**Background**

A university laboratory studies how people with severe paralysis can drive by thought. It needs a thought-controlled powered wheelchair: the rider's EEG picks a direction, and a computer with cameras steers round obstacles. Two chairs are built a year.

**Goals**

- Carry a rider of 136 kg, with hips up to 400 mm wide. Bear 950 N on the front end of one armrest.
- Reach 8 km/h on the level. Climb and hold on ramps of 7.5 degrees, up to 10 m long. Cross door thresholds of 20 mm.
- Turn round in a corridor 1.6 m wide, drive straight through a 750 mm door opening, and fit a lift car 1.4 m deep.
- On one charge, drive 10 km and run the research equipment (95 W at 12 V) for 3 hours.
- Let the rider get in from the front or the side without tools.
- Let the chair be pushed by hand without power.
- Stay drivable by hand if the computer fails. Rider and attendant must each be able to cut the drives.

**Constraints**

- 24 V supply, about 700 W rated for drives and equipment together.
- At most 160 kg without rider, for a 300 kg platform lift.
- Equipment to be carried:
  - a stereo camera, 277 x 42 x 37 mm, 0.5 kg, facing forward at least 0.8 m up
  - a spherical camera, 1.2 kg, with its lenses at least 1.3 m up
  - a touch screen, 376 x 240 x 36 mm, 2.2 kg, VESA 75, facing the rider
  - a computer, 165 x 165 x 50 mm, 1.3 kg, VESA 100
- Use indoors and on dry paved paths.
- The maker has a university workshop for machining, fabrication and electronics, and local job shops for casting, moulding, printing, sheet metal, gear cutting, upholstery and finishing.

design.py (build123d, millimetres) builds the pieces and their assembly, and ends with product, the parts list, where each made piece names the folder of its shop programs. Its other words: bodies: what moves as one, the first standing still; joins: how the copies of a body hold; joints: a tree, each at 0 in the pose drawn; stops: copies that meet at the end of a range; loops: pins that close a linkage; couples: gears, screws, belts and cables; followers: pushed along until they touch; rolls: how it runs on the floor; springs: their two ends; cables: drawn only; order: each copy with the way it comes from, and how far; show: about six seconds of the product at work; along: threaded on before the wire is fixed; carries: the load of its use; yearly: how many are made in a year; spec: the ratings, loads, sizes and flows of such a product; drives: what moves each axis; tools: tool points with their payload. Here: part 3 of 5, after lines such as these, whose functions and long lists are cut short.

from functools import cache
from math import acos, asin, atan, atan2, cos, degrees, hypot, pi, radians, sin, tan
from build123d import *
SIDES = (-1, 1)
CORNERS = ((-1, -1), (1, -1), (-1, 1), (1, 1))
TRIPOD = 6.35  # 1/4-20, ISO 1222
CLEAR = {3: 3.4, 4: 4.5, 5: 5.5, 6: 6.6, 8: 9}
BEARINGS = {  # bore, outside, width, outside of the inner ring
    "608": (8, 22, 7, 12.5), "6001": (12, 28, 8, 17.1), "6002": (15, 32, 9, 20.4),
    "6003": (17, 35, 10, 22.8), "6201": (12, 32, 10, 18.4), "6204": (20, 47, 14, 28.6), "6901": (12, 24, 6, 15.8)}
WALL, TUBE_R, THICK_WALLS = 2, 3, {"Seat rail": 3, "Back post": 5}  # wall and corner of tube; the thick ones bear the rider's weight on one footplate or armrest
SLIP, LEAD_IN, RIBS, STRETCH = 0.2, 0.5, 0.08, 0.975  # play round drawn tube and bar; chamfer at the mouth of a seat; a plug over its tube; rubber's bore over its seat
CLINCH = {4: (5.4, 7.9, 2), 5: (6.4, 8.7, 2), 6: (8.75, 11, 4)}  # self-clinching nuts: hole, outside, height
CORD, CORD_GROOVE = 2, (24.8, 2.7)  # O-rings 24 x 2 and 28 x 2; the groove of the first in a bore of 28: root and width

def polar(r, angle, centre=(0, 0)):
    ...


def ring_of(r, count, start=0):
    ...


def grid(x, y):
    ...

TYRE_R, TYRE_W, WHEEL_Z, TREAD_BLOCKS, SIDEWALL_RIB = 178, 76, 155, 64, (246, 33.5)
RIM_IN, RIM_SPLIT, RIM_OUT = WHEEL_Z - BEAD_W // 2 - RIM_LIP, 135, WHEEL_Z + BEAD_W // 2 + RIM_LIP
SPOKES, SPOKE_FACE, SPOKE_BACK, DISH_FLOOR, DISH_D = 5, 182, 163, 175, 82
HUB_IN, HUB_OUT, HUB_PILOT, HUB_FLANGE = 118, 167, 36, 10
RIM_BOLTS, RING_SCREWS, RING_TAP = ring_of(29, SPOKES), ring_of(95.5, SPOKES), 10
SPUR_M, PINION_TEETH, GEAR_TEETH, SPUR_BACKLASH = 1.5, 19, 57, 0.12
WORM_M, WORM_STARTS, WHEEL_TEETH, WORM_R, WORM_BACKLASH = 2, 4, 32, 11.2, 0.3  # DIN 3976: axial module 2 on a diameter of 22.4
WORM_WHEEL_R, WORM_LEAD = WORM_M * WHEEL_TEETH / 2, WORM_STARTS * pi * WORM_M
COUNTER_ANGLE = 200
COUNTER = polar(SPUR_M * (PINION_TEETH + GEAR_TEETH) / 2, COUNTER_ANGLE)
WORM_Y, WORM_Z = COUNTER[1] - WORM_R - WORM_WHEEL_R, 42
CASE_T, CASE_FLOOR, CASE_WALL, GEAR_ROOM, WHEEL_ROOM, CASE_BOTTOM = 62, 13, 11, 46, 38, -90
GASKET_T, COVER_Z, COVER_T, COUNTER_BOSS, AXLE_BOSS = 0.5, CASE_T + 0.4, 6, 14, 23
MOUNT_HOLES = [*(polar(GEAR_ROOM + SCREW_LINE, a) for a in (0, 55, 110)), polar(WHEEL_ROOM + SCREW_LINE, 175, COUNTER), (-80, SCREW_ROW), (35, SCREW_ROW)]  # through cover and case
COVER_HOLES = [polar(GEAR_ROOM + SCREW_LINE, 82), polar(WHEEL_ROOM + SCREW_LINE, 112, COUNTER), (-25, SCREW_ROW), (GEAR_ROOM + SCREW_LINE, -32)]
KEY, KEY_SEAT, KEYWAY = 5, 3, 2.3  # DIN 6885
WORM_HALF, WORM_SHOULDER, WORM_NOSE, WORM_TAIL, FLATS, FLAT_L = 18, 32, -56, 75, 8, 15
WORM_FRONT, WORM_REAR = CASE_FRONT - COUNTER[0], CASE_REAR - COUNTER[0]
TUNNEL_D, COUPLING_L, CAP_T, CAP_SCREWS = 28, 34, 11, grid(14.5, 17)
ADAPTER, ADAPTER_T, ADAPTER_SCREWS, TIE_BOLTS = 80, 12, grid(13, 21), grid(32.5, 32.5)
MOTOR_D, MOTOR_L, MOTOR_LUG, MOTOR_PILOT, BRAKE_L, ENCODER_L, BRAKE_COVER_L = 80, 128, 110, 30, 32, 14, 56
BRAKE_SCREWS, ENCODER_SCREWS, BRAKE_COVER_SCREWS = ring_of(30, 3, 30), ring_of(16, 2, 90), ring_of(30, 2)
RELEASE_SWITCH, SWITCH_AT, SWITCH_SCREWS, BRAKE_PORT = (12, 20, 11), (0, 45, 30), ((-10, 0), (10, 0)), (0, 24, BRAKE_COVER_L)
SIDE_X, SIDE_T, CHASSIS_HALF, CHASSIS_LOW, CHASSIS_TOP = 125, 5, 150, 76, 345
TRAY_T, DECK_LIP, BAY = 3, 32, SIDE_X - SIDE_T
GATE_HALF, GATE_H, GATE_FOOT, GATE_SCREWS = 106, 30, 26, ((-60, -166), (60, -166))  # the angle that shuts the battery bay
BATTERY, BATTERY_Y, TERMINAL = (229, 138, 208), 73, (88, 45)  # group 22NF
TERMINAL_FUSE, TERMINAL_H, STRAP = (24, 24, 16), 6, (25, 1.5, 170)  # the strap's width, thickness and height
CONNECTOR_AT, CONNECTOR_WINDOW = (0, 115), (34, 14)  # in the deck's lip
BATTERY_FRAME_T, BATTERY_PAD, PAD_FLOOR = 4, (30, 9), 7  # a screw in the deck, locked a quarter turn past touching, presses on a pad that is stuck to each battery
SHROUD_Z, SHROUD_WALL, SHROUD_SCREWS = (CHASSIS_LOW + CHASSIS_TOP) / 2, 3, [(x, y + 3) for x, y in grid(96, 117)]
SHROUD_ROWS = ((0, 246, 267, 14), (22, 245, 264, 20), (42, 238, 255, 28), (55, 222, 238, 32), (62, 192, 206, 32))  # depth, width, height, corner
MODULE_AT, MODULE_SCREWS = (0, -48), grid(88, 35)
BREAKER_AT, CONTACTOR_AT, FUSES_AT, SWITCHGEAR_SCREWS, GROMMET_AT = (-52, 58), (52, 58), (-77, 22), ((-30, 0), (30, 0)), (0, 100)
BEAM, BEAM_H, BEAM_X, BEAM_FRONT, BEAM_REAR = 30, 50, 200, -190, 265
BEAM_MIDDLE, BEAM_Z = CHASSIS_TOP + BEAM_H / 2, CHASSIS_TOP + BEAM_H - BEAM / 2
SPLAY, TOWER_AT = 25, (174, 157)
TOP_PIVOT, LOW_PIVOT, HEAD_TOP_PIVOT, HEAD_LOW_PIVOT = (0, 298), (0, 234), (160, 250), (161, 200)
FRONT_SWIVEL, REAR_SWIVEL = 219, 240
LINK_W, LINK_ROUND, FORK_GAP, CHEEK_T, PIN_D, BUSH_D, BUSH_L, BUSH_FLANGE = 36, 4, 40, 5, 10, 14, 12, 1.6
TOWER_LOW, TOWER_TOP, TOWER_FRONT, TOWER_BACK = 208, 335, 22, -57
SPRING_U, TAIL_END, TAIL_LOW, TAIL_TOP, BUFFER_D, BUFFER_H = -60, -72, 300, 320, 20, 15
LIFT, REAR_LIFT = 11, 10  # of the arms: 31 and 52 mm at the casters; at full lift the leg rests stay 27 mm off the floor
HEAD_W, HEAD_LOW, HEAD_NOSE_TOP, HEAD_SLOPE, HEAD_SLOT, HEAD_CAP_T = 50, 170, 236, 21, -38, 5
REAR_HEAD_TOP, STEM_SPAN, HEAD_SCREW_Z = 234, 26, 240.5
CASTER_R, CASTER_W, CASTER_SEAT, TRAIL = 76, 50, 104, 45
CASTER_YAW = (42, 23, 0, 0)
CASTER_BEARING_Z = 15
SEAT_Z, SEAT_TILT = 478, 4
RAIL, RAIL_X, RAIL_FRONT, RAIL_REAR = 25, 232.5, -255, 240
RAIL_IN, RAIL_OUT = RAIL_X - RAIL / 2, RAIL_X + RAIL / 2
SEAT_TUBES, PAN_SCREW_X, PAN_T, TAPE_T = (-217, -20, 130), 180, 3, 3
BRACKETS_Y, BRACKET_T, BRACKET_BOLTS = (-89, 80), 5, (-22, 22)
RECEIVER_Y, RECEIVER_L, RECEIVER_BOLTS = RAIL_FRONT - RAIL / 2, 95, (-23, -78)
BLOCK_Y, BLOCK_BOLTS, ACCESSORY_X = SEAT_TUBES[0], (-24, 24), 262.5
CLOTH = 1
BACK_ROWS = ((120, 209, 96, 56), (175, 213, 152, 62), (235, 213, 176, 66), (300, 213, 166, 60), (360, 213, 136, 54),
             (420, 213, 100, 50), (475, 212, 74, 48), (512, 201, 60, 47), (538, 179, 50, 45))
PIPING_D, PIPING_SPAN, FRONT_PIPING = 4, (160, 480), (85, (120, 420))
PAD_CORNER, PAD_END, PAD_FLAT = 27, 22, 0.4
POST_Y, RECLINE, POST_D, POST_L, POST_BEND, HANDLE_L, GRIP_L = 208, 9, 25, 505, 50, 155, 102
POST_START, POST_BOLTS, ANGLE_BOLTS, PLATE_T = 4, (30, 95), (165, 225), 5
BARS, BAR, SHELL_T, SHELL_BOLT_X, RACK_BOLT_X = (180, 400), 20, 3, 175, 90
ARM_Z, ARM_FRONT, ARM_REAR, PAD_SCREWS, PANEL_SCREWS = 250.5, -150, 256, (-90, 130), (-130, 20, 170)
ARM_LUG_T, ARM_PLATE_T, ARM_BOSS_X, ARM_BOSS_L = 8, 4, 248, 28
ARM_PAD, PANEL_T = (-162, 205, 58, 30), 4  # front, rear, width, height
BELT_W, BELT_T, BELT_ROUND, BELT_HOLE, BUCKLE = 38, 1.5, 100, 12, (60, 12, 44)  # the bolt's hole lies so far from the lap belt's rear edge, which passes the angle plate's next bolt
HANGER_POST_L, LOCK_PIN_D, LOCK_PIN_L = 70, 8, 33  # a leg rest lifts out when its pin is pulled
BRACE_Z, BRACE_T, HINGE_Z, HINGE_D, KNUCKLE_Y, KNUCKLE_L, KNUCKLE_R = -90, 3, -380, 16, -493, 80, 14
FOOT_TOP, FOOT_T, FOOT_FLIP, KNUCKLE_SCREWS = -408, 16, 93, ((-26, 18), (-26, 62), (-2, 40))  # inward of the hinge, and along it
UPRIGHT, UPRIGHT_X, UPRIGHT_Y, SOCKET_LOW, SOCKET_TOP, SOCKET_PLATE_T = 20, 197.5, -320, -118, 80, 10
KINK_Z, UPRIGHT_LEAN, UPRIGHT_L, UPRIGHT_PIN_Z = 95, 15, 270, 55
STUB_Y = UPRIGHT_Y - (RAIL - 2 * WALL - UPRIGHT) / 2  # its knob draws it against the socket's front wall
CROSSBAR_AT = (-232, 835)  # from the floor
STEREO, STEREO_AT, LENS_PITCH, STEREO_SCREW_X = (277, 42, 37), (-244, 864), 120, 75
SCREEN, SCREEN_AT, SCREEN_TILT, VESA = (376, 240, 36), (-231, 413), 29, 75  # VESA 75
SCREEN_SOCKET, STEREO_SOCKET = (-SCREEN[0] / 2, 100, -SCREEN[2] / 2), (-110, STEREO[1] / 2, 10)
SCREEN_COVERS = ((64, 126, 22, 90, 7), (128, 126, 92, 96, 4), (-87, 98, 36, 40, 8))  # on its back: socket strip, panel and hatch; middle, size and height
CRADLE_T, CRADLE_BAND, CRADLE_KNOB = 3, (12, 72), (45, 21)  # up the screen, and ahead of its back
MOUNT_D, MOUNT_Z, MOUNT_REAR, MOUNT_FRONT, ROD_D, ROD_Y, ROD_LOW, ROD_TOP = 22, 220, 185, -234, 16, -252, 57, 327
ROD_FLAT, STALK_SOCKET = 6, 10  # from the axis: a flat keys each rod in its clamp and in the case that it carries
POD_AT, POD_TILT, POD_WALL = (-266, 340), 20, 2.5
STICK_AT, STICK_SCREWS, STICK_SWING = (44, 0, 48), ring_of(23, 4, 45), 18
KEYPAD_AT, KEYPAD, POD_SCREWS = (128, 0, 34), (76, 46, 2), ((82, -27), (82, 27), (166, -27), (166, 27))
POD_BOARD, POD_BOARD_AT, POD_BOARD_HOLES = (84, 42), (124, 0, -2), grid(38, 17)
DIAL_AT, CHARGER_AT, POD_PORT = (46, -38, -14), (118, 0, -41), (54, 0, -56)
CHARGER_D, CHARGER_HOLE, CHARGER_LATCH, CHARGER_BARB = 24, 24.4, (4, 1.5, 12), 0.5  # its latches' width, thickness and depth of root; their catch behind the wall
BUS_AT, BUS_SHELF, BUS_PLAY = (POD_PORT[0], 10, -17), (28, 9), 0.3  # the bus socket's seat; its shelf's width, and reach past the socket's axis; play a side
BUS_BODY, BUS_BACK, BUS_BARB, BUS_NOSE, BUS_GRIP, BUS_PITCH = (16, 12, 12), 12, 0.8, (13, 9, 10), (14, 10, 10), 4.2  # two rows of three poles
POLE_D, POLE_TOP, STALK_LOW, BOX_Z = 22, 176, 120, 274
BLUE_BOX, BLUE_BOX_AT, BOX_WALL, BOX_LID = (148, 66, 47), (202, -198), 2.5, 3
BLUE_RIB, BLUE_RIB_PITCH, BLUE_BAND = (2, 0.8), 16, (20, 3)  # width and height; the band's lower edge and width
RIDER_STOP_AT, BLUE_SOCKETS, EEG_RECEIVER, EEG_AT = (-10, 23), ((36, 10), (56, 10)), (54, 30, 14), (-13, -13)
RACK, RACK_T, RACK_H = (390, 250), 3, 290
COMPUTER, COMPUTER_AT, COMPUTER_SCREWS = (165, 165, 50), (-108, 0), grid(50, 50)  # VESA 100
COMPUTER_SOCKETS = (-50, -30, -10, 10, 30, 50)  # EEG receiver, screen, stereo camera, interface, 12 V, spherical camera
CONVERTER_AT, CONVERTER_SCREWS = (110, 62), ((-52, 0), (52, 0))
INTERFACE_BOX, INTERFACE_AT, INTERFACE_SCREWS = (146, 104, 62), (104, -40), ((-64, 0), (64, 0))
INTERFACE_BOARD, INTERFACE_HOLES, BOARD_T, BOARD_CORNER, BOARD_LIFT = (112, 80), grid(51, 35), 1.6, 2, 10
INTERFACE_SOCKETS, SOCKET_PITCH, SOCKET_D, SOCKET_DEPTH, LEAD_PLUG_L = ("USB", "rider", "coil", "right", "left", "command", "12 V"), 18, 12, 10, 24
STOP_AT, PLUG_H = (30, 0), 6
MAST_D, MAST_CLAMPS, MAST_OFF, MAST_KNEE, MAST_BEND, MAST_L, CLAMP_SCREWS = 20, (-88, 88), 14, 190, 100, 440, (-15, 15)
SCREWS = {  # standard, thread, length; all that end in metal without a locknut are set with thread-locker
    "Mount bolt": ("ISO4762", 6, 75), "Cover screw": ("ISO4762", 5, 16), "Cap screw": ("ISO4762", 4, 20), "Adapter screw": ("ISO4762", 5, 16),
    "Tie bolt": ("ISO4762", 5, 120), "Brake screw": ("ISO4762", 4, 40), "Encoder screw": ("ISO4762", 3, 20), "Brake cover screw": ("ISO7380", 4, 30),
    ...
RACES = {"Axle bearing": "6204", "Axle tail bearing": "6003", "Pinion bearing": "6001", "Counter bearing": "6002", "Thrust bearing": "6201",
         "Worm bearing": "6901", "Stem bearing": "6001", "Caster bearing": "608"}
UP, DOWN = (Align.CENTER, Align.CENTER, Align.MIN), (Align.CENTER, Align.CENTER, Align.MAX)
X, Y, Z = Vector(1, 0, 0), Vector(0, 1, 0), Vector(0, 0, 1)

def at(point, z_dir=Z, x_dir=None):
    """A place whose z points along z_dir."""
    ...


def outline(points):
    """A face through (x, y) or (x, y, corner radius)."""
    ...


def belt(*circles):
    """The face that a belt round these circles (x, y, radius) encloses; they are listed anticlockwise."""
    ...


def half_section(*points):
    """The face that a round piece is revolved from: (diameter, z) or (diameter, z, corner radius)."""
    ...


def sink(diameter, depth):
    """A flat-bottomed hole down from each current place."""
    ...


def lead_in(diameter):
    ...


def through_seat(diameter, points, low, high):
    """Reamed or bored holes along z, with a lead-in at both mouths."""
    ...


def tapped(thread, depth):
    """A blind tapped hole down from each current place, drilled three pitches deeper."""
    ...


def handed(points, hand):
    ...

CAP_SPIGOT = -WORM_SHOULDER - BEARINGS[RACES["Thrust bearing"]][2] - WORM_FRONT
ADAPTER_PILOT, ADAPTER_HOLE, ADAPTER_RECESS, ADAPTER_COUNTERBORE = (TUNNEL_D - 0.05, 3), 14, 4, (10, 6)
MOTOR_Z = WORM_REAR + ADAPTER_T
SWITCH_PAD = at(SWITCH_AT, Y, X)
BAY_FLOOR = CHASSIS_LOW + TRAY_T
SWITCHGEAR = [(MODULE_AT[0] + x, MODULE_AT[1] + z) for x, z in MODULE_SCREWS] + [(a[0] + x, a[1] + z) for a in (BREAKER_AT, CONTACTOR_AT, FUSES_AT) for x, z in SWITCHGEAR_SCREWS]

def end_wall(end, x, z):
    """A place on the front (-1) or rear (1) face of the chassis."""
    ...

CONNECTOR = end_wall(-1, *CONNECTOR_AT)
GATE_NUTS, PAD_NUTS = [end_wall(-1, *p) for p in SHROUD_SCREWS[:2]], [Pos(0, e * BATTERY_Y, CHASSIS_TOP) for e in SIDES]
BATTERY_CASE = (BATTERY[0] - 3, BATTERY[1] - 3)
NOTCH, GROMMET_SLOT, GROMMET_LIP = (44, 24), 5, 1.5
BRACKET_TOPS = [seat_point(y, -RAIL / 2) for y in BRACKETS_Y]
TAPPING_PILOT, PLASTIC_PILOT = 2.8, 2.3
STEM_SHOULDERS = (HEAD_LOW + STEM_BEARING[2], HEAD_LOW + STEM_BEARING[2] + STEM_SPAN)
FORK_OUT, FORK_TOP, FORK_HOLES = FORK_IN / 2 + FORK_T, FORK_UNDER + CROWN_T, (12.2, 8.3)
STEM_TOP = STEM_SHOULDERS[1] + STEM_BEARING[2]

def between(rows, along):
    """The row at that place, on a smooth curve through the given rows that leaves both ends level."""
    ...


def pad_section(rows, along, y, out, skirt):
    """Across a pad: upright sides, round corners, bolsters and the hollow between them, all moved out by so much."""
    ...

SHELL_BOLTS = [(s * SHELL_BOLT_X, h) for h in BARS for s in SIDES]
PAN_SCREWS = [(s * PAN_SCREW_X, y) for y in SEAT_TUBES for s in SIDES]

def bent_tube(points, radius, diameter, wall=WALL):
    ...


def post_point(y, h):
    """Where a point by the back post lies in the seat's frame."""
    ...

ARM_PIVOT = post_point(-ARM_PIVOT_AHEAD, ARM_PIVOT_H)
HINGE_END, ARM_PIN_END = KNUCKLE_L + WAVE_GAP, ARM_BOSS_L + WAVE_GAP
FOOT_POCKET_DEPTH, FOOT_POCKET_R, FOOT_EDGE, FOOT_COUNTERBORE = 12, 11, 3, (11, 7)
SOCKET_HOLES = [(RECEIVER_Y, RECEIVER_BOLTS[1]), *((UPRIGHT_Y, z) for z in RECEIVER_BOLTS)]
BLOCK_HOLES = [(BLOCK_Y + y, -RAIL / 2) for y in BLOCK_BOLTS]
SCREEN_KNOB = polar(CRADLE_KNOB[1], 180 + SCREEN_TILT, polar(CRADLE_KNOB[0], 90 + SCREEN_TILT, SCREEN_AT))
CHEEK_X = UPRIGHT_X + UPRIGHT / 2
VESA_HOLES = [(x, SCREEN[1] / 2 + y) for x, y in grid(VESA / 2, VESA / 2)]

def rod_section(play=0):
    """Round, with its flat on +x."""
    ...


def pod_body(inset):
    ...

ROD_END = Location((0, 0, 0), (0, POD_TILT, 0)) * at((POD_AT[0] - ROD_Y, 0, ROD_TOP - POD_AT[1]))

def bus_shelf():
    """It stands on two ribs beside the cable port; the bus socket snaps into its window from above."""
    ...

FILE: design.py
def make_pod_bottom():
    with BuildPart() as shell:
        add(pod_body(0))
        extrude(ROD_END * Pos(0, 0, 6) * belt((0, 0, 13), (44, 0, 16)), -29)
        with Locations(at(DIAL_AT, -Y)):
            Cylinder(13, 10, align=DOWN)
        with Locations(CHARGER_AT):
            Cylinder(16, 12, align=UP)
        with Locations(POD_PORT):
            Cylinder(12, 14, align=UP)
        with BuildPart(mode=Mode.SUBTRACT):
            add(pod_body(POD_WALL))
            with Locations([(*p, 0) for p in POD_SCREWS]):
                Cylinder(5, 60, align=DOWN, mode=Mode.SUBTRACT)
            with Locations([(POD_BOARD_AT[0] + x, y, POD_BOARD_AT[2]) for x, y in POD_BOARD_HOLES]):
                Cylinder(3.2, 60, align=DOWN, mode=Mode.SUBTRACT)
            with Locations(at(DIAL_AT, -Y)):
                Cylinder(11, 5, align=DOWN, mode=Mode.SUBTRACT)
            with Locations(CHARGER_AT):
                Cylinder(16, 12, align=UP, mode=Mode.SUBTRACT)
            add(bus_shelf().moved(Pos(*BUS_AT)), mode=Mode.SUBTRACT)
        split(bisect_by=Plane.XY, keep=Keep.BOTTOM)
        extrude(ROD_END * Rot(Z=-90) * rod_section(SLIP), -40, mode=Mode.SUBTRACT)
        with Locations(ROD_END):
            Hole(CLEAR[6] / 2, 10)
        with Locations([at((*p, -60), -Z) for p in POD_SCREWS]):
            CounterBoreHole(1.7, 3.2, 52, 61)
        with Locations([(POD_BOARD_AT[0] + x, y, POD_BOARD_AT[2]) for x, y in POD_BOARD_HOLES]):
            sink(PLASTIC_PILOT, 9)
        with Locations(at(DIAL_AT, -Y)):
            sink(7.4, 8)
        with Locations(at(CHARGER_AT, -Z)):
            sink(CHARGER_HOLE, POD_WALL)
            with Locations((0, 0, -POD_WALL)):
                sink(CHARGER_HOLE + 2, 12)
        with Locations(at(POD_PORT, -Z)):
            sink(PORT_D, POD_WALL)
            with Locations((0, 0, -POD_WALL)):
                sink(PORT_D + 3, 14)
    return shell.part


def make_board(size, holes):
    with BuildPart() as board:
        with BuildSketch():
            RectangleRounded(*size, BOARD_CORNER)
            with Locations(holes):
                Circle(1.6, mode=Mode.SUBTRACT)
        extrude(amount=BOARD_T)
    return board.part


def lid_screws(size):
    return grid(size[0] / 2 - 6, size[1] / 2 - 6)


def box_base(size, bosses):
    """An open box with posts for its lid and bosses for what it holds."""
    height = size[2] - BOX_LID
    with BuildPart() as box:
        extrude(outline([(*p, 6) for p in grid(size[0] / 2, size[1] / 2)]), height)
        extrude(Plane.XY.offset(BOX_WALL) * outline([(*p, 6 - BOX_WALL) for p in grid(size[0] / 2 - BOX_WALL, size[1] / 2 - BOX_WALL)]), height, mode=Mode.SUBTRACT)
        for places, top in ((lid_screws(size), height), (bosses, BOARD_LIFT)):
            with Locations([(*p, top) for p in places]):
                Cylinder(4.2 if top == height else 3.4, top, align=DOWN)
                sink(PLASTIC_PILOT, min(top - 1, 10))
    return box.part


STALK_AT = (ACCESSORY_X - BLUE_BOX_AT[0], BLOCK_Y - BLUE_BOX_AT[1])
EEG_HOLES, BUTTON_HOLE = ((-33, 0), (33, 0)), 22.4  # IEC 60947 panel hole
RECEIVER_SCREWS = [(EEG_AT[0] + x, EEG_AT[1] + y) for x, y in EEG_HOLES]
BLUE_PORTS, RIDER_STOP = [at((*p, 0), -Z) for p in BLUE_SOCKETS], at((RIDER_STOP_AT[0], BLUE_BOX[1] / 2, RIDER_STOP_AT[1]), Y, X)
STALK_BOSS = STALK_SOCKET + 6


def make_blue_box():
    """Ribbed in front and at both ends; its rear wall carries the rider's stop button, at the left hand."""
    half_x, half_y = BLUE_BOX[0] / 2, BLUE_BOX[1] / 2
    with BuildPart() as box:
        add(box_base(BLUE_BOX, RECEIVER_SCREWS))
        for wall, ribs in ((at((0, -half_y, 0), -Y, X), 9), (at((-half_x, 0, 0), -X, -Y), 4), (at((half_x, 0, 0), X, Y), 4)):
            with BuildSketch(Plane(wall)):
                with GridLocations(BLUE_RIB_PITCH, 0, ribs, 1):
                    Rectangle(BLUE_RIB[0], BLUE_BOX[2] - BOX_LID, align=(Align.CENTER, Align.MIN))
                with Locations((0, BLUE_BAND[0])):
                    Rectangle(BLUE_RIB_PITCH * (ribs - 1), BLUE_BAND[1], align=(Align.CENTER, Align.MIN))
            extrude(amount=BLUE_RIB[1])
        with Locations(STALK_AT):
            Cylinder(12, STALK_BOSS, align=UP)
            Hole(CLEAR[6] / 2, STALK_BOSS)
        extrude(Pos(*STALK_AT) * rod_section(SLIP), STALK_SOCKET, mode=Mode.SUBTRACT)
        with Locations(BLUE_PORTS):
            sink(SOCKET_D + SLIP, BOX_WALL)
        with Locations(RIDER_STOP):
            sink(BUTTON_HOLE, BOX_WALL)
    return box.part


PORT_D = 16
PORTS = {name: at((SOCKET_PITCH * (k - len(INTERFACE_SOCKETS) // 2), -INTERFACE_BOX[1] / 2, 30), -Y) for k, name in enumerate(INTERFACE_SOCKETS)}


def make_interface_box():
    with BuildPart() as box:
        add(box_base(INTERFACE_BOX, INTERFACE_HOLES))
        with Locations(*INTERFACE_SCREWS):
            Hole(CLEAR[4] / 2, BOX_WALL)
        with Locations(*PORTS.values()):
            sink(SOCKET_D + SLIP, BOX_WALL)
    return box.part


def make_lid(size, stop=False):
    with BuildPart() as lid:
        extrude(outline([(*p, 6) for p in grid(size[0] / 2, size[1] / 2)]), BOX_LID)
        fillet(lid.edges().group_by(Axis.Z)[-1], 1.5)
        with Locations(lid_screws(size)):
            Hole(1.7, BOX_LID)
        if stop:
            with Locations(STOP_AT):
                Hole(BUTTON_HOLE / 2, BOX_LID)
    return lid.part


def moved(points, by):
    return [(x + by[0], y + by[1]) for x, y in points]


RACK_BOLTS, RACK_WINDOWS = [(s * RACK_BOLT_X, h - RACK_H) for h in BARS for s in SIDES], [(x, h - RACK_H) for x, h in SHELL_BOLTS]
RACK_NUTS = moved(CONVERTER_SCREWS, CONVERTER_AT) + moved(INTERFACE_SCREWS, INTERFACE_AT)
MAST_SCREWS = [(x, h) for h in MAST_CLAMPS for x in CLAMP_SCREWS]

def make_rack():
    """Carries computer, converter, interface box and mast behind the backrest."""
    with BuildPart() as rack:
        with BuildSketch():
            RectangleRounded(*RACK, 12)
            for places, diameter in ((RACK_BOLTS, CLEAR[6]), (RACK_WINDOWS, 14), (moved(COMPUTER_SCREWS, COMPUTER_AT), CLEAR[4]), (MAST_SCREWS, CLEAR[5]), (RACK_NUTS, CLINCH[4][0])):
                with Locations(places):
                    Circle(diameter / 2, mode=Mode.SUBTRACT)
        extrude(amount=RACK_T)
    return rack.part


CLAMP_TAP, MAST_PASSAGE = 11, 16
MAST_CLAMP, MAST_CLAMP_L = ((-22, 0, 1), (22, 0, 1), (22, 22, 6), (10, 32, 6), (-10, 32, 6), (-22, 22, 6)), 20


def make_mast_clamp():
    with BuildPart() as clamp:
        extrude(outline(MAST_CLAMP), MAST_CLAMP_L / 2, both=True)
        through_seat(MAST_D + SLIP, [(0, MAST_OFF)], -MAST_CLAMP_L / 2, MAST_CLAMP_L / 2)
        with Locations([at((x, 0, 0), -Y) for x in CLAMP_SCREWS]):
            tapped(5, CLAMP_TAP)
        with Locations(at((0, MAST_CLAMP[3][1], 0), Y)):
            sink(6, 14)
    return clamp.part


MAST_PATH = [(0, 0, MAST_CLAMPS[0] - 20), (0, 0, MAST_KNEE), (0, *polar(MAST_L, 90 + SEAT_TILT + RECLINE, (0, MAST_KNEE)))]


def make_mast():
    with BuildPart() as mast:
        add(bent_tube(MAST_PATH, MAST_BEND, MAST_D))
    return mast.part


MAST_HEAD, HEAD_SCREWS = ((35, -24), (36, -23.5), (36, 0), (69, 0), (70, 0.5), (70, 6)), ring_of(28, 3, 90)


def make_mast_head():
    """Seats the spherical camera; its cable runs down the mast."""
    with BuildPart() as head:
        revolve(half_section(*MAST_HEAD, (MAST_PASSAGE, MAST_HEAD[-1][1]), (MAST_PASSAGE, 0), (MAST_D + SLIP, 0), (MAST_D + SLIP, MAST_HEAD[0][1])), Axis.Z)
        with Locations(at((0, 0, MAST_HEAD[0][1]), -Z)):
            lead_in(MAST_D + SLIP)
        with Locations(HEAD_SCREWS):
            Hole(CLEAR[4] / 2, 7)
        with Locations(at((0, -18, -12), -Y)):
            sink(6, 18)
    return head.part


# ---------------------------------------------------------------- bought parts

def hexagon(across_flats):
    return outline(ring_of(across_flats / 2 / cos(pi / 6), 6))


@cache
def screw(standard, thread, length):
    head = {"ISO4762": ({3: 5.5, 4: 7, 5: 8.5, 6: 10}.get(thread), thread), "ISO7380": ({4: 7.6, 5: 9.5, 6: 10.5, TRIPOD: 11.1, 8: 14}.get(thread), 0.55 * thread), "TAPPING": (1.9 * thread, 0.83 * thread)}
    point = 0.8 * thread if standard == "TAPPING" else 0.6
    with BuildPart() as part:
        revolve(half_section((0, -length), (max(thread - 2 * point, 0.6), -length), (thread, point - length), (thread, 0), (0, 0)), Axis.Z)
        if standard == "ISO4017":
            flats, high = {6: (10, 4), 8: (13, 5.3)}[thread]
            extrude(hexagon(flats), high)
        elif standard == "ISO4026":
            extrude(hexagon(thread / 2), -3, mode=Mode.SUBTRACT)
        else:
            across, high = head[standard]
            rim = ((across, high - 0.5), (across - 1, high)) if standard == "ISO4762" else ((across, 0.15 * high), (0.85 * across, 0.6 * high), (0.5 * across, high))
            revolve(half_section((0, 0), (across, 0), *rim, (0, high)), Axis.Z)
            extrude(Plane.XY.offset(high) * hexagon(0.4 * across), -0.55 * high, mode=Mode.SUBTRACT)
    return part.part


@cache
def nut(standard, thread):
    flats, body, top = {6: (10, 5.2, 7), 8: (13, 6.8, 9.2), 10: (16, 8.4, 11.4), 12: (18, 10.8, 14.4)}[thread]
    with BuildPart() as part:
        extrude(hexagon(flats), body)
        if standard == "ISO7040":
            Cylinder(0.45 * flats, top, align=UP)
        Hole(thread / 2, top)
    return part.part


@cache
def ring(bore, outside, length):
    with BuildPart() as part:
        Cylinder(outside / 2, length, align=UP)
        Hole(bore / 2, length)
    return part.part


def race(name, inner):
    bore, outside, width, land = BEARINGS[RACES[name]]
    low, high, edge = (bore, land, 0.3) if inner else (land + 0.1, outside, 0.3)
    with BuildPart() as part:
        revolve(half_section((low, edge), (low + 2 * edge, 0), (high - 2 * edge, 0), (high, edge), (high, width - edge), (high - 2 * edge, width), (low + 2 * edge, width), (low, width - edge)), Axis.Z)
    return part.part


def make_key(key):
    with BuildPart() as part:
        with BuildSketch(Plane((0, 0, 0), x_dir=Z, z_dir=X)):
            SlotOverall(key[1], KEY)
        extrude(amount=KEY)
    return part.part


def make_dowel():
    with BuildPart() as dowel:
        Cylinder(2.5, 16, align=UP)
        chamfer(dowel.edges().filter_by(GeomType.CIRCLE), 0.5)
    return dowel.part


def make_clip():
    with BuildPart() as clip:
        with BuildSketch():
            Circle(8)
            Circle(4, mode=Mode.SUBTRACT)
            Rectangle(10, 6.8, align=(Align.MIN, Align.CENTER), mode=Mode.SUBTRACT)
        extrude(amount=1)
    return clip.part


def make_clinch_nut(thread):
    shank, outside, height = CLINCH[thread]
    with BuildPart() as clinch:
        revolve(half_section((thread, -0.9), (shank, -0.9), (shank, 0), (outside, 0), (outside, height), (thread, height)), Axis.Z)
    return clinch.part


def make_o_ring(root):
    with BuildPart() as cord:
        Torus((root + CORD) / 2, CORD / 2)
    return cord.part


def make_battery_pad():
    """The screw's tip stands in its socket."""
    diameter, height = BATTERY_PAD
    with BuildPart() as pad:
        revolve(half_section((0, 0), (diameter, 0), (diameter, 5, 2), (12, height), (6.1, height), (6.1, PAD_FLOOR), (0, PAD_FLOOR)), Axis.Z)
    return pad.part


def make_notch_grommet():
    """Slides into a notch in the shroud's edge; its flat side lies on the chassis."""
    on_edge = (Align.CENTER, Align.MIN, Align.CENTER)
    with BuildPart() as grommet:
        Box(*NOTCH, GROMMET_SLOT, align=on_edge)
        with Locations([(0, 0, s * (GROMMET_SLOT + GROMMET_LIP) / 2) for s in SIDES]):
            Box(NOTCH[0] + 4, NOTCH[1] + 2, GROMMET_LIP, align=on_edge)
        with BuildSketch(), Locations((0, NOTCH[1] / 2)):
            RectangleRounded(NOTCH[0] - 4, NOTCH[1] - 4, 5)
        extrude(amount=5, both=True, mode=Mode.SUBTRACT)
    return grommet.part


def make_square_plug(width, height, wall=WALL):
    with BuildPart() as plug:
        extrude(outline([(*p, TUBE_R - WALL + wall) for p in grid(width / 2, height / 2)]), 3)
        chamfer(plug.edges().group_by(Axis.Z)[-1], 1)
        extrude(outline([(*p, TUBE_R - WALL) for p in grid(width / 2 - wall, height / 2 - wall)]), -8)
    return plug.part


def make_round_plug(outside, bore):
    with BuildPart() as plug:
        revolve(half_section((bore - 3, -6), (bore + RIBS, -6), (bore + RIBS, 0), (outside, 0), (outside, 3, 2), (0, 3), (0, 0), (bore - 3, 0)), Axis.Z)
    return plug.part


def make_grommet(hole, wall):
    with BuildPart() as grommet:
        revolve(half_section((hole - 6, -wall - 2), (hole, -wall - 2), (hole + 2, -wall), (hole, -wall), (hole, 0), (hole + 4, 0), (hole + 4, 2), (hole - 6, 2)), Axis.Z)
    return grommet.part


PLUS_POST, POST_TAP, FUSE_SEAT = (-TERMINAL[0], TERMINAL[1], BATTERY[2] + TERMINAL_H), 12, 11


def make_battery():
    with BuildPart() as battery:
        extrude(outline([(*p, 6) for p in grid(BATTERY_CASE[0] / 2, BATTERY_CASE[1] / 2)]), BATTERY[2] - 22)
        extrude(Plane.XY.offset(BATTERY[2] - 22) * outline([(*p, 6) for p in grid(BATTERY[0] / 2, BATTERY[1] / 2)]), 22)
        with Locations([(s * TERMINAL[0], TERMINAL[1], BATTERY[2]) for s in SIDES]):  # M6 posts with their lugs, under insulating caps
            Cylinder(9, TERMINAL_H, align=UP)
        with Locations(PLUS_POST):
            sink(6, POST_TAP)
    return battery.part


def make_terminal_fuse():
    """Bolted straight onto the positive post, with the lead's lug under its insulating hood."""
    with BuildPart() as fuse:
        extrude(outline([(*p, 3) for p in grid(TERMINAL_FUSE[0] / 2, TERMINAL_FUSE[1] / 2)]), TERMINAL_FUSE[2])
        with Locations((0, 0, TERMINAL_FUSE[2])):
            CounterBoreHole(CLEAR[6] / 2, 7, TERMINAL_FUSE[2] - FUSE_SEAT)
    return fuse.part


def band(circles, thickness, width):
    """A strap or tie round these circles (x, y, radius), listed anticlockwise."""
    with BuildPart() as loop:
        with BuildSketch():
            add(belt(*((x, y, r + thickness) for x, y, r in circles)))
            add(belt(*circles), mode=Mode.SUBTRACT)
        extrude(amount=width)
    return loop.part


def make_battery_strap():
    """Girds both batteries; its bight in front draws them out together."""
    corners = [(*p, 6) for p in grid(BATTERY_CASE[0] / 2 - 6, BATTERY_Y + BATTERY_CASE[1] / 2 - 6)]
    return band([corners[0], (0, -CHASSIS_HALF, 20), *corners[1:]], STRAP[1], STRAP[0])


CONNECTOR_BODY, CONNECTOR_NOSE, CONNECTOR_BACK, CONNECTOR_GRIP = (38, 20, 12), (28, 11, 10), 24, (38, 16, 22)


def make_battery_socket():
    with BuildPart() as socket:
        add(flanged_unit(CONNECTOR_BODY, SWITCHGEAR_SCREWS, 5, 4))
        extrude(outline([(*p, 3) for p in grid(CONNECTOR_WINDOW[0] / 2 - 0.5, CONNECTOR_WINDOW[1] / 2 - 0.5)]), -CONNECTOR_BACK)
        with Locations((0, 0, CONNECTOR_BODY[2])):
            add(make_battery_plug(), mode=Mode.SUBTRACT)
    return socket.part


def make_battery_plug():
    """Two round corners of its nose key it."""
    with BuildPart() as plug:
        extrude(outline([(*p, 4) for p in grid(CONNECTOR_GRIP[0] / 2, CONNECTOR_GRIP[1] / 2)]), CONNECTOR_GRIP[2])
        extrude(outline([(*p, r) for p, r in zip(grid(CONNECTOR_NOSE[0] / 2, CONNECTOR_NOSE[1] / 2), (1, 1, 5, 5))]), -CONNECTOR_NOSE[2])
    return plug.part


def make_lead_plug():
    """A groove in its nose keys it."""
    with BuildPart() as plug:
        revolve(half_section((0, -6), (9, -6), (9, 2), (13, 2), (13, 16), (8, LEAD_PLUG_L), (0, LEAD_PLUG_L)), Axis.Z)
        with Locations((0, 4.5, 2)):
            Box(1.5, 2, 8, align=DOWN, mode=Mode.SUBTRACT)
    return plug.part


def make_panel_socket():
    with BuildPart() as socket:
        revolve(half_section((0, -SOCKET_DEPTH), (SOCKET_D, -SOCKET_DEPTH), (SOCKET_D, -BOX_WALL - 3), (SOCKET_D + 1, -BOX_WALL), (SOCKET_D, -BOX_WALL), (SOCKET_D, 0), (16, 0), (16, 2), (0, 2)), Axis.Z)
        add(make_lead_plug(), mode=Mode.SUBTRACT)
    return socket.part


def make_lock_pin():
    with BuildPart() as pin:
        revolve(half_section((0, -LOCK_PIN_L), (LOCK_PIN_D - 2, -LOCK_PIN_L), (LOCK_PIN_D, 1 - LOCK_PIN_L), (LOCK_PIN_D, 0), (13, 0), (13, 2), (10, 4), (10, 8), (18, 11), (18, 14, 1), (7, 14), (7, 17, 1), (0, 17)), Axis.Z)
    return pin.part


def flanged_unit(size, holes, thread, flange):
    """A cased unit on a foot that screws pass through."""
    reach = max(abs(x) for x, _ in holes) + thread + 2
    with BuildPart() as unit:
        extrude(outline([(*p, 4) for p in grid(reach, size[1] / 2)]), flange)
        extrude(outline([(*p, 4) for p in grid(size[0] / 2, size[1] / 2)]), size[2])
        with Locations(*holes):
            Hole(CLEAR[thread] / 2, flange)
    return unit.part


MODULE, BREAKER, CONTACTOR, FUSES, CONVERTER = (160, 104, 42), (46, 36, 36), (46, 42, 44), (46, 22, 30), (90, 62, 30)
MODULE_PLUGS = ((0, 52), (26, 52), (-80, 12), (80, 12))  # battery, bus, and motor with brake, left and right


def make_power_module():
    with BuildPart() as module:
        add(flanged_unit(MODULE, MODULE_SCREWS, 5, 4))
        with Locations((0, 0, MODULE[2])), GridLocations(12, 0, 12, 1):
            Box(5, MODULE[1], 8, align=DOWN, mode=Mode.SUBTRACT)
        with Locations([(*p, 18) for p in MODULE_PLUGS]):
            Box(24, 24, 16)
    return module.part


def make_switchgear(size, button):
    with BuildPart() as unit:
        add(flanged_unit(size, SWITCHGEAR_SCREWS, 5, 4))
        with Locations([at((s * 12, size[1] / 2, 20), Y) for s in SIDES]):
            Cylinder(4, 9, align=UP)
        if button:
            Cylinder(8, SHROUD_ROWS[-1][0], align=UP)
    return unit.part


def make_computer():
    with BuildPart() as computer:
        extrude(outline([(*p, 22) for p in grid(COMPUTER[0] / 2, COMPUTER[1] / 2)]), COMPUTER[2])
        fillet(computer.edges().group_by(Axis.Z)[-1], 3)
        with Locations([at((*p, 0), -Z) for p in COMPUTER_SCREWS]):
            sink(4, 9)
        with Locations((0, 0, COMPUTER[2])), GridLocations(9, 0, 12, 1):
            Box(4, 110, 3, align=DOWN, mode=Mode.SUBTRACT)
        with Locations([(x, -COMPUTER[1] / 2, 25) for x in COMPUTER_SOCKETS]):
            Box(14, 16, 10)
    return computer.part


def make_stop_button():
    with BuildPart() as button:
        revolve(half_section((0, -28), (22, -28), (22, 0), (30, 0), (30, 8), (20, 8), (20, 16), (40, 16), (40, 27, 8), (0, 27)), Axis.Z)
    return button.part


def make_screen():
    with BuildPart() as screen:
        extrude(Pos(0, SCREEN[1] / 2) * outline([(*p, 10) for p in grid(SCREEN[0] / 2, SCREEN[1] / 2)]), -SCREEN[2])
        fillet(screen.edges().group_by(Axis.Z)[-1], 6)
        with Locations((0, SCREEN[1] / 2, -SCREEN[2])):
            Box(SCREEN[0] - 32, SCREEN[1] - 44, 3, mode=Mode.SUBTRACT)
        with Locations(VESA_HOLES):
            sink(4, 9)
        with Locations((0, SCREEN[1] - 36)), GridLocations(10, 0, 28, 1):
            Box(4, 30, 4, mode=Mode.SUBTRACT)
        for x, y, width, length, height in SCREEN_COVERS:
            extrude(Pos(x, y) * outline([(*p, 3) for p in grid(width / 2, length / 2)]), height)
        with Locations((*SCREEN_COVERS[0][:2], SCREEN_COVERS[0][4])), GridLocations(0, 16, 1, 5):
            Box(7, 11, 6, mode=Mode.SUBTRACT)
        with Locations(SCREEN_SOCKET):
            Box(16, 36, 14)
    return screen.part


def make_stereo_camera():
    with BuildPart() as camera:
        Box(*STEREO, align=UP)
        fillet(camera.edges().filter_by(Axis.X), 3)
        with Locations([at((k * LENS_PITCH, -STEREO[1] / 2, STEREO[2] / 2), -Y) for k in (-1, 0, 1)]):
            sink(18, 3)
        with Locations([at((s * STEREO_SCREW_X, CROSSBAR_AT[0] - STEREO_AT[0], 0), -Z) for s in SIDES]):
            sink(TRIPOD, 7)
        with Locations(STEREO_SOCKET):
            Box(16, 12, 9)
    return camera.part


def make_lens():
    with BuildPart() as lens:
        revolve(half_section((0, -3), (18, -3), (18, -0.5), (13, -0.5), (11, -2), (0, -1)), Axis.Z)
    return lens.part


def make_spherical_camera():
    with BuildPart() as camera:
        Cylinder(36, 50, align=UP)
        extrude(Plane.XY.offset(50) * outline([(*p, 12) for p in ring_of(60, 5, 90)]), 88)
        chamfer(camera.edges().group_by(Axis.Z)[-1], 8)
        with Locations(at((0, 0, 138)), *(at((*polar(48.5, a), 94), (*polar(1, a), 0)) for a in range(-90, 270, 72))):
            Cylinder(15, 6)
            Cone(5, 12, 6, mode=Mode.SUBTRACT)
        with Locations([at((*p, 0), -Z) for p in HEAD_SCREWS]):
            sink(4, 8)
    return camera.part


def make_arm_pad():
    front, rear, width, height = ARM_PAD
    with BuildPart() as pad:
        extrude(outline([(-width / 2, front, 26), (width / 2, front, 26), (width / 2 - 4, rear, 20), (4 - width / 2, rear, 20)]), height)
        fillet(pad.edges().group_by(Axis.Z)[-1], 15)
        fillet(pad.edges().group_by(Axis.Z)[0], 4)
        with Locations([at((0, y, 0), -Z) for y in PAD_SCREWS]):
            sink(6, 13)
    return pad.part


def make_grip():
    with BuildPart() as grip:
        revolve(half_section((STRETCH * POST_D, -GRIP_L), (36, -GRIP_L), (36, 6 - GRIP_L), (31, 10 - GRIP_L), (35, -50, 200), (32, 4, 8), (0, 4), (0, 0), (STRETCH * POST_D, 0)), Axis.Z)
    return grip.part


def make_knob(ball, stud):
    with BuildPart() as knob:
        crown = ((12, 0), (12, 4), (16, 4, 3), (16, 17, 7.5), (0, 17)) if ball else ((14, 0), (14, 10), (32, 12, 2), (32, 24, 4), (0, 24))
        revolve(half_section((0, -stud), (6, -stud), (6, 0), *crown), Axis.Z)
        if not ball:
            with Locations([(*p, 0) for p in ring_of(19, 5)]):
                Cylinder(6, 30, align=UP, mode=Mode.SUBTRACT)
    return knob.part


STICK_PIVOT = -5


def make_joystick():
    with BuildPart() as body:
        revolve(half_section((0, -30), (36, -30), (36, 0), (54, 0), (54, 3), (38, 3), (38, 7, 2), (22, 7), (12, STICK_PIVOT + 3), (0, STICK_PIVOT + 3)), Axis.Z)
        with Locations((0, 0, STICK_PIVOT)):
            Sphere(8.05, mode=Mode.SUBTRACT)
        with Locations(STICK_SCREWS):
            Hole(1.7, 4)
    return body.part


def make_stick():
    folds = [(32, 18, 1.5), (26, 22), (28, 25, 1), (20, 28), (22, 31, 1), (13, 35), (13, 48), (28, 60, 10), (28, 78, 12), (0, 78)]
    with BuildPart() as stick:
        Sphere(8)
        revolve(half_section((0, 0), (7, 0), (7, 18), *folds), Axis.Z)
    return stick.part


def make_keypad():
    with BuildPart() as keypad:
        extrude(outline([(*p, 6) for p in grid(KEYPAD[0] / 2, KEYPAD[1] / 2)]), KEYPAD[2])
        with Locations((12, 0, KEYPAD[2])):
            Box(42, 36, 1, mode=Mode.SUBTRACT)
        with Locations([(-25, y, KEYPAD[2]) for y in (-14, 0, 14)]):
            Cylinder(5, 1, align=UP)
    return keypad.part


def make_potentiometer():
    with BuildPart() as pot:
        revolve(half_section((0, -14), (16, -14), (16, -5), (7, -5), (7, 3), (4.1, 3), (4.1, -10), (0, -10)), Axis.Z)
    return pot.part


def make_spindle():
    with BuildPart() as spindle:
        with Locations((0, 0, -9.9)):
            Cylinder(2, 20, align=UP)
        with Locations((0, 1, 4)):
            Box(5, 2, 7, align=(Align.CENTER, Align.MIN, Align.MIN), mode=Mode.SUBTRACT)
    return spindle.part


def make_dial():
    with BuildPart() as dial:
        revolve(half_section((0, 4), (14, 4), (14, 1), (30, 1), (28, 11, 3), (0, 12)), Axis.Z)
        add(make_spindle(), mode=Mode.SUBTRACT)
    return dial.part


def make_panel_nut(thread, flats, height):
    with BuildPart() as part:
        extrude(hexagon(flats), height)
        Hole(thread / 2, height)
    return part.part


def make_charger_socket():
    """Two sprung latches catch behind the pod's wall."""
    width, thick, root = CHARGER_LATCH
    back = CHARGER_D - 2 * SLIP
    latch = half_section((back - 2 * thick, -root), (back, -root), (back, -POD_WALL - 3), (CHARGER_HOLE + 2 * CHARGER_BARB, -POD_WALL), (back - 2 * thick, -POD_WALL))
    with BuildPart() as socket:  # XLR, three poles
        revolve(half_section((0, -22), (CHARGER_D, -22), (CHARGER_D, 0), (29, 0), (29, 2), (19, 2), (19, -12), (15.6, -12), (15.6, 0), (0, 0)), Axis.Z)
        with Locations(ring_of(4, 3)):
            sink(2.5, 10)
        with Locations([(*p, -root) for p in ring_of(CHARGER_D / 2, 2)]):
            Box(7, width + 2, root - 1, align=UP, mode=Mode.SUBTRACT)
        for turn in (0, 180):
            extrude(Rot(Z=turn) * latch, width / 2, both=True)
    return socket.part


def make_bus_plug():
    """Two round corners of its nose key it."""
    with BuildPart() as plug:
        Box(*BUS_GRIP, align=UP)
        extrude(outline([(*p, r) for p, r in zip(grid(BUS_NOSE[0] / 2, BUS_NOSE[1] / 2), (1, 1, 3, 3))]), -BUS_NOSE[2])
        chamfer(plug.edges().group_by(Axis.Z)[0], LEAD_IN)
    return plug.part


def make_bus_socket():
    half = BUS_BODY[0] / 2
    with BuildPart() as socket:
        Box(*BUS_BODY, align=UP)
        Box(BUS_BODY[0] + 6, BUS_BODY[1], 2, align=UP)
        Box(*BUS_BODY[:2], BUS_BACK, align=DOWN)
        chamfer(socket.edges().group_by(Axis.Z)[0], LEAD_IN)
        extrude(Plane.XZ * outline([(-half, -POD_WALL - 3), (half, -POD_WALL - 3), (half + BUS_BARB, -POD_WALL), (-half - BUS_BARB, -POD_WALL)]), 3, both=True)
        with Locations((0, 0, BUS_BODY[2])):
            add(make_bus_plug(), mode=Mode.SUBTRACT)
    return socket.part


def make_tape():
    with BuildPart() as tape:
        Box(50, 340, TAPE_T, align=UP)
    return tape.part


BUNDLE, RAIL_BUNDLE, TUBE_BUNDLE = (-21, 22), (18, -12), 16  # where the leads lie beside the right back post, a seat rail and a 22 mm tube
TIE_W, TIE_T, CLIP_BORE, CLIP_H = 6, 1.2, 10, 7
RAIL_CORNERS = [(*p, 4) for p in grid(RAIL / 2 - 4, RAIL / 2 - 4)]
TIED = {"Cable tie": [(0, 0, POST_D / 2), (*BUNDLE, 7)], "Tube tie": [(0, 0, MOUNT_D / 2), (TUBE_BUNDLE, 0, 6)], "Rail tie": [RAIL_CORNERS[0], (*RAIL_BUNDLE, 5.5), *RAIL_CORNERS[2:]]}


def make_tie(name):
    return band(TIED[name], TIE_T, TIE_W)


def make_cable_clip():
    """The lead runs along x."""
    with BuildPart() as clip:
        Box(14, 14, CLIP_H - CLIP_BORE / 2, align=UP)
        with BuildSketch(Plane.YZ), Locations((0, CLIP_H)):
            Circle(CLIP_BORE / 2 + 1.2)
            Circle(CLIP_BORE / 2 - 0.1, mode=Mode.SUBTRACT)
        extrude(amount=3, both=True)
    return clip.part


def piping(seam):
    with BuildPart() as cord:
        with BuildSketch(Plane(seam @ 0, z_dir=seam % 0)):
            Circle(PIPING_D / 2)
        sweep(path=seam)
    return cord.part


def make_piping(share, drop):
    """Covers a seam on the backrest's side, at so much of the bolster's height."""
    low, high = PIPING_SPAN
    return piping(Edge.make_spline([Vector(h, share * between(BACK_ROWS, h)[1] - drop) for h in range(low, high + 1, 20)]))


PIPING_OUT = CLOTH + PIPING_D / 2 - 0.3


def make_front_piping():
    """Covers the seam between a bolster and the backrest's middle."""
    low, high = FRONT_PIPING[1]
    return piping(Edge.make_spline([Vector(h, between(BACK_ROWS, h)[2] + PIPING_OUT) for h in range(low, high + 1, 20)]))


def make_top_piping():
    """Covers the seam along the backrest's top edge."""
    top, reach = BACK_ROWS[-1][0], (PAD_END + PIPING_OUT) * sin(pi / 4)
    return piping(pad_section(BACK_ROWS, top, top + reach, reach - PAD_END, 0).edges().filter_by(GeomType.BSPLINE)[0])


# ---------------------------------------------------------------- where everything sits

GEARBOX = [at((s * SIDE_X, 0, TYRE_R), X * s, Y * s) for s in SIDES]
SPOKE_TURN = (-12, -4)  # teeth from the line of centres


def gear_turns(hand):
    """How far axle, countershaft and worm stand turned, so that all teeth mesh."""
    line = 90 + hand * (COUNTER_ANGLE - 90)
    counter = line + 180 + 180 / PINION_TEETH
    tooth = (counter - 270) % (360 / WHEEL_TEETH)
    return line + SPOKE_TURN[hand > 0] * 360 / GEAR_TEETH, counter, 180 / WORM_STARTS - (hand * radians(tooth) * WORM_WHEEL_R + WORM_HALF) / WORM_LEAD * 360


WHEELS = [g * Rot(Z=gear_turns(s)[0]) for s, g in zip(SIDES, GEARBOX)]
COUNTERS = [g * Pos(s * COUNTER[0], COUNTER[1]) * Rot(Z=gear_turns(s)[1]) for s, g in zip(SIDES, GEARBOX)]
WORM_AXES = [at((s * (SIDE_X + WORM_Z), COUNTER[0], TYRE_R + WORM_Y), Y, -X) for s in SIDES]
WORMS = [w * Rot(Z=gear_turns(s)[2]) for s, w in zip(SIDES, WORM_AXES)]
MOTORS = [w * Pos(Z=MOTOR_Z) for w in WORM_AXES]
BRAKES = [m * Pos(Z=MOTOR_L) for m in MOTORS]

ALONG = [Vector(s * sin(radians(SPLAY)), e * cos(radians(SPLAY)), 0) for s, e in CORNERS]
OUTSIDE = [Vector(s * cos(radians(SPLAY)), -e * sin(radians(SPLAY)), 0) for s, e in CORNERS]
TOWERS = [at((s * TOWER_AT[0], e * TOWER_AT[1], 0), u.cross(Z), u) for (s, e), u in zip(CORNERS, ALONG)]


def spot(frame, *point):
    return (frame * Pos(*point)).position


def way(frame, direction):
    return spot(frame, *direction) - frame.position


PIVOTS = [at(spot(TOWERS[c], *p), OUTSIDE[c], ALONG[c]) for p, corners in ((TOP_PIVOT, 4), (LOW_PIVOT, 2), (HEAD_TOP_PIVOT, 2), (HEAD_LOW_PIVOT, 2)) for c in range(corners)]
SPRINGS = [at(spot(t, SPRING_U, 0)) for t in TOWERS]
SHELVES = [at((0, 0, CHEEK_T * (s != e)), Z * s * e, X * s) for s, e in CORNERS]
LIFTS = (LIFT, LIFT, REAR_LIFT, REAR_LIFT)
SWIVELS = [at(spot(t, u, 0)) * Rot(Z=-yaw) for t, u, yaw in zip(TOWERS, (FRONT_SWIVEL, FRONT_SWIVEL, REAR_SWIVEL, REAR_SWIVEL), CASTER_YAW)]
CASTERS = [w * at((0, TRAIL, CASTER_R), X) for w in SWIVELS]
FLIP = Rot(X=180)
HALVES = [c * f for c in CASTERS for f in (Pos(), FLIP)]

SEAT = Pos(Z=SEAT_Z) * Rot(X=-SEAT_TILT)
POSTS = SEAT * Pos(Y=POST_Y) * Rot(X=-RECLINE)
CUSHION = SEAT * Pos(Z=PAN_T + TAPE_T + CLOTH)
BACK = POSTS * at((0, POST_D / 2 - SHELL_T, 0), -Y, X)
RACK_FACE = POSTS * at((0, POST_D / 2 + BAR + RACK_T, RACK_H), Y, -X)
INTERFACE = RACK_FACE * Pos(*INTERFACE_AT)
MAST = POSTS * Pos(0, POST_D / 2 + BAR + RACK_T + MAST_OFF, RACK_H)
MAST_TOP = at(spot(MAST, *MAST_PATH[-1]))
HANGERS = [SEAT * Pos(X=s * RAIL_X) for s in SIDES]
HINGES = [h * at((0, KNUCKLE_Y, HINGE_Z), -Y) for h in HANGERS]
LOCK_PINS = [h * at((s * RAIL / 2, RECEIVER_Y, RECEIVER_BOLTS[0]), X * s) for s, h in zip(SIDES, HANGERS)]
ARM_HINGES = [SEAT * at((s * ARM_BOSS_X, *ARM_PIVOT), X * s) for s in SIDES]
FEET = [h * Pos(0, KNUCKLE_Y, FOOT_TOP) for h in HANGERS]
KINKS = [SEAT * Pos(s * UPRIGHT_X, STUB_Y, KINK_Z) * Rot(X=-UPRIGHT_LEAN) for s in SIDES]
SCREEN_BACK = SEAT * Pos(0, *SCREEN_AT) * Rot(X=90 + SCREEN_TILT)
CAMERA = Pos(0, *STEREO_AT)
POD = SEAT * at((-ACCESSORY_X, *POD_AT), (0, *polar(1, 90 - POD_TILT)), (0, *polar(1, 180 - POD_TILT)))
ROD_CLAMP_AT = SEAT * Pos(-ACCESSORY_X, ROD_Y, MOUNT_Z)
POLE = SEAT * Pos(ACCESSORY_X, BLOCK_Y)
BLUE = SEAT * Pos(*BLUE_BOX_AT, BOX_Z)
BATTERIES = [at((0, e * BATTERY_Y, BAY_FLOOR), Z, X * e) for e in SIDES]
STOP_BUTTONS = [(INTERFACE * Pos(*STOP_AT, INTERFACE_BOX[2]), BOX_LID), (BLUE * RIDER_STOP, BOX_WALL)]  # the attendant's and the rider's, with their panels' thickness
PANEL_SOCKETS = [*(INTERFACE * p for p in PORTS.values()), *(BLUE * p for p in BLUE_PORTS)]
TIES = {  # what each is tied to, and where
    "Cable tie": [("Back post-1", POSTS * Pos(-RAIL_X, 0, h)) for h in (130, 325, 420)],
    "Tube tie": [*(("Mount tube-1", SEAT * at((-ACCESSORY_X, y, MOUNT_Z), Y, -X)) for y in (0, -160)), ("Pole-1", POLE * at((0, 0, 120), Z, Y))],
    "Rail tie": [(f"Seat rail-{1 + (s > 0)}", SEAT * at((s * RAIL_X, y + s * TIE_W / 2, -RAIL / 2), Y * -s, X * s)) for s, y in ((-1, 28), (1, -125), (1, 28))]}
CLIPS = [  # what each is stuck to, and where
    *((f"Side plate-{i}", at((s * SIDE_X, y, z), X * s, along)) for i, s in enumerate(SIDES, 1) for y, z, along in ((135, 165, -Y), (66, 225, Z), (50, 295, Z))),
    *(("Deck-1", at((x, 25, CHASSIS_TOP), Z, -X)) for x in (90, -90)), ("Side beam-1", at((-BEAM_X - BEAM / 2, -18, BEAM_MIDDLE), -X, Z)),
    *(("Deck-1", at((s * 20, 0, CHASSIS_TOP - TRAY_T), -Z, Y)) for s in SIDES), ("Upright-1", KINKS[0] * at((0, UPRIGHT / 2, 170), Y, Z))]


def flat(frame, side, x, thickness):
    """For a plate drawn from the side, whose inner face lies x from the middle."""
    return frame * at((x if side > 0 else -x - thickness, 0, 0), X, Y)


def sideways(frame, x, points, facing=1):
    """Places on both sides, x from the middle, that face outward or (-1) inward."""
    return [frame * at((s * x, *p), X * s * facing) for s in SIDES for p in points]


def pattern(frames, points, z, facing=1):
    return [f * at((*p, z), Z * facing) for f in frames for p in points]


def on_gearbox(points, z, facing=1):
    return [p for s, g in zip(SIDES, GEARBOX) for p in pattern([g], handed(points, s), z, facing)]


BRACKET_FEET = [(y + step, BEAM_MIDDLE) for y, _ in BRACKET_TOPS for step in BRACKET_BOLTS]
BRACKET_HEADS = [(y, -RAIL / 2) for y in BRACKETS_Y]
ANGLE_HOLES = [(y, -RAIL / 2) for y in ANGLE_BOLTS] + [post_point(0, h) for h in POST_BOLTS]
COVER_FACE, WASHER_T, BATTERY_TOP = COVER_Z + COVER_T, 2.5, BAY_FLOOR + BATTERY[2]

ROD_BOSSES, ROD_WASHER = [POD * ROD_END * Pos(Z=6), BLUE * Pos(*STALK_AT, STALK_BOSS)], (6.4, 12, 1.6)
HINGE_ENDS = [h * Pos(Z=HINGE_END) for h in HINGES] + [h * Pos(Z=ARM_PIN_END) for h in ARM_HINGES]
SEATS = {  # of the ball bearings
    "Axle bearing": [w * Pos(Z=COVER_Z) for w in WHEELS], "Axle tail bearing": [w * Pos(Z=CASE_FLOOR - 10) for w in WHEELS],
    "Pinion bearing": [c * Pos(Z=CASE_FLOOR - 8) for c in COUNTERS], "Counter bearing": [c * Pos(Z=COVER_Z) for c in COUNTERS],
    "Thrust bearing": [w * Pos(Z=WORM_FRONT + CAP_SPIGOT) for w in WORMS], "Worm bearing": [w * Pos(Z=WORM_SHOULDER) for w in WORMS],
    "Stem bearing": [w * Pos(Z=z) for w in SWIVELS for z in (HEAD_LOW, STEM_SHOULDERS[1])], "Caster bearing": [h * Pos(Z=CASTER_BEARING_Z) for h in HALVES]}
FIXINGS = {  # where each screw's head and each nut bears
    "Mount bolt": on_gearbox(MOUNT_HOLES, COVER_FACE), "Cover screw": on_gearbox(COVER_HOLES, COVER_FACE),
    "Cap screw": pattern(WORM_AXES, CAP_SCREWS, WORM_FRONT - CAP_T, -1), "Adapter screw": pattern(MOTORS, ADAPTER_SCREWS, -ADAPTER_COUNTERBORE[1]),
    "Tie bolt": pattern(MOTORS, TIE_BOLTS, MOTOR_LUG), "Brake screw": pattern(BRAKES, BRAKE_SCREWS, BRAKE_L),
    "Encoder screw": pattern(BRAKES, ENCODER_SCREWS, BRAKE_L + ENCODER_L), "Brake cover screw": pattern(BRAKES, BRAKE_COVER_SCREWS, BRAKE_COVER_L),
    "Worm nut": [w * Pos(Z=WORM_FRONT + CAP_SPIGOT) * FLIP for w in WORMS], "Wheel nut": [w * Pos(Z=HUB_OUT + WASHER_T) for w in WHEELS],
    "Rim bolt": pattern(WHEELS, RIM_BOLTS, DISH_FLOOR), "Ring screw": pattern(WHEELS, RING_SCREWS, RIM_IN, -1),
    "Caster bolt": [c * Pos(Z=-FORK_OUT) * FLIP for c in CASTERS], "Caster nut": [c * Pos(Z=FORK_OUT) for c in CASTERS], "Stem nut": [w * Pos(Z=STEM_TOP) for w in SWIVELS],
    "Head cap screw": [t * at((FRONT_SWIVEL, HEAD_SCREW_Z, s * HEAD_W / 2), Z * s) for t in TOWERS[:2] for s in SIDES], "Buffer nut": [p * Pos(Z=TOWER_TOP + CHEEK_T) for p in SPRINGS],
    "Battery screw": [Pos(0, e * BATTERY_Y, BATTERY_TOP + PAD_FLOOR + SCREWS["Battery screw"][2]) for e in SIDES],
    "Gate screw": [Pos(*p, BAY_FLOOR + TRAY_T) for p in GATE_SCREWS], "Connector screw": pattern([CONNECTOR], SWITCHGEAR_SCREWS, 4),
    "Terminal screw": [b * Pos(*PLUS_POST) * Pos(Z=FUSE_SEAT) for b in BATTERIES], "Switch screw": pattern([b * SWITCH_PAD for b in BRAKES], SWITCH_SCREWS, 2),
    "Jam nut": PAD_NUTS, "Shroud screw": [end_wall(e, *p) * Pos(Z=5) for e in SIDES for p in SHROUD_SCREWS], "Switchgear screw": [end_wall(1, *p) * Pos(Z=4) for p in SWITCHGEAR],
    "Beam bolt": sideways(Pos(), RAIL_IN, BRACKET_FEET), "Beam nut": sideways(Pos(), BEAM_X - BEAM / 2, BRACKET_FEET, -1),
    "Rail bolt": sideways(SEAT, RAIL_OUT, BRACKET_HEADS), "Rail nut": sideways(SEAT, RAIL_IN - BRACKET_T, BRACKET_HEADS, -1),
    "Angle bolt": sideways(SEAT, RAIL_IN, ANGLE_HOLES[:1] + ANGLE_HOLES[2:], -1), "Angle nut": sideways(SEAT, RAIL_OUT + PLATE_T, ANGLE_HOLES[:1] + ANGLE_HOLES[2:]),
    "Belt bolt": sideways(SEAT, RAIL_IN - BELT_T, ANGLE_HOLES[1:2], -1), "Belt nut": sideways(SEAT, RAIL_OUT + PLATE_T, ANGLE_HOLES[1:2]),
    "Shell bolt": pattern([RACK_FACE], RACK_WINDOWS, -RACK_T), "Rack bolt": pattern([RACK_FACE], RACK_BOLTS, 0),
    "Block bolt": sideways(SEAT, RAIL_IN, BLOCK_HOLES[1:], -1), "Plate bolt": sideways(SEAT, RAIL_IN - SOCKET_PLATE_T, BLOCK_HOLES[:1], -1),
    "Tilt screw": sideways(SEAT, CHEEK_X + CRADLE_T, [SCREEN_KNOB])[:1],
    "Hanger bolt": sideways(SEAT, RAIL_OUT, SOCKET_HOLES[:1]), "Socket bolt": sideways(SEAT, UPRIGHT_X - RAIL / 2, SOCKET_HOLES[1:], -1),
    "Pan screw": pattern([SEAT], PAN_SCREWS, PAN_T), "Panel screw": sideways(SEAT, ACCESSORY_X - RAIL / 2 - PANEL_T, [(y, ARM_Z) for y in PANEL_SCREWS], -1),
    "Mount screw": pattern([SEAT], [(-ACCESSORY_X, y) for y in PAD_SCREWS], MOUNT_Z - MOUNT_D / 2, -1), "Pad screw": pattern([SEAT], [(ACCESSORY_X, y) for y in PAD_SCREWS], ARM_Z - RAIL / 2, -1),
    "Hinge screw": [h * Pos(Z=2) for h in HINGE_ENDS], "Knuckle screw": [f * at((s * x, -y, FOOT_COUNTERBORE[1] - FOOT_T), -Z) for s, f in zip(SIDES, FEET) for x, y in KNUCKLE_SCREWS],
    "Camera screw": [at((s * STEREO_SCREW_X, CROSSBAR_AT[0], CROSSBAR_AT[1] - UPRIGHT / 2), -Z) for s in SIDES], "Screen screw": pattern([SCREEN_BACK], VESA_HOLES, CRADLE_T),
    "Rod screw": [boss * Pos(Z=ROD_WASHER[2]) for boss in ROD_BOSSES], "Pod screw": pattern([POD], POD_SCREWS, -8, -1), "Stick screw": pattern([POD * Pos(*STICK_AT)], STICK_SCREWS, 3),
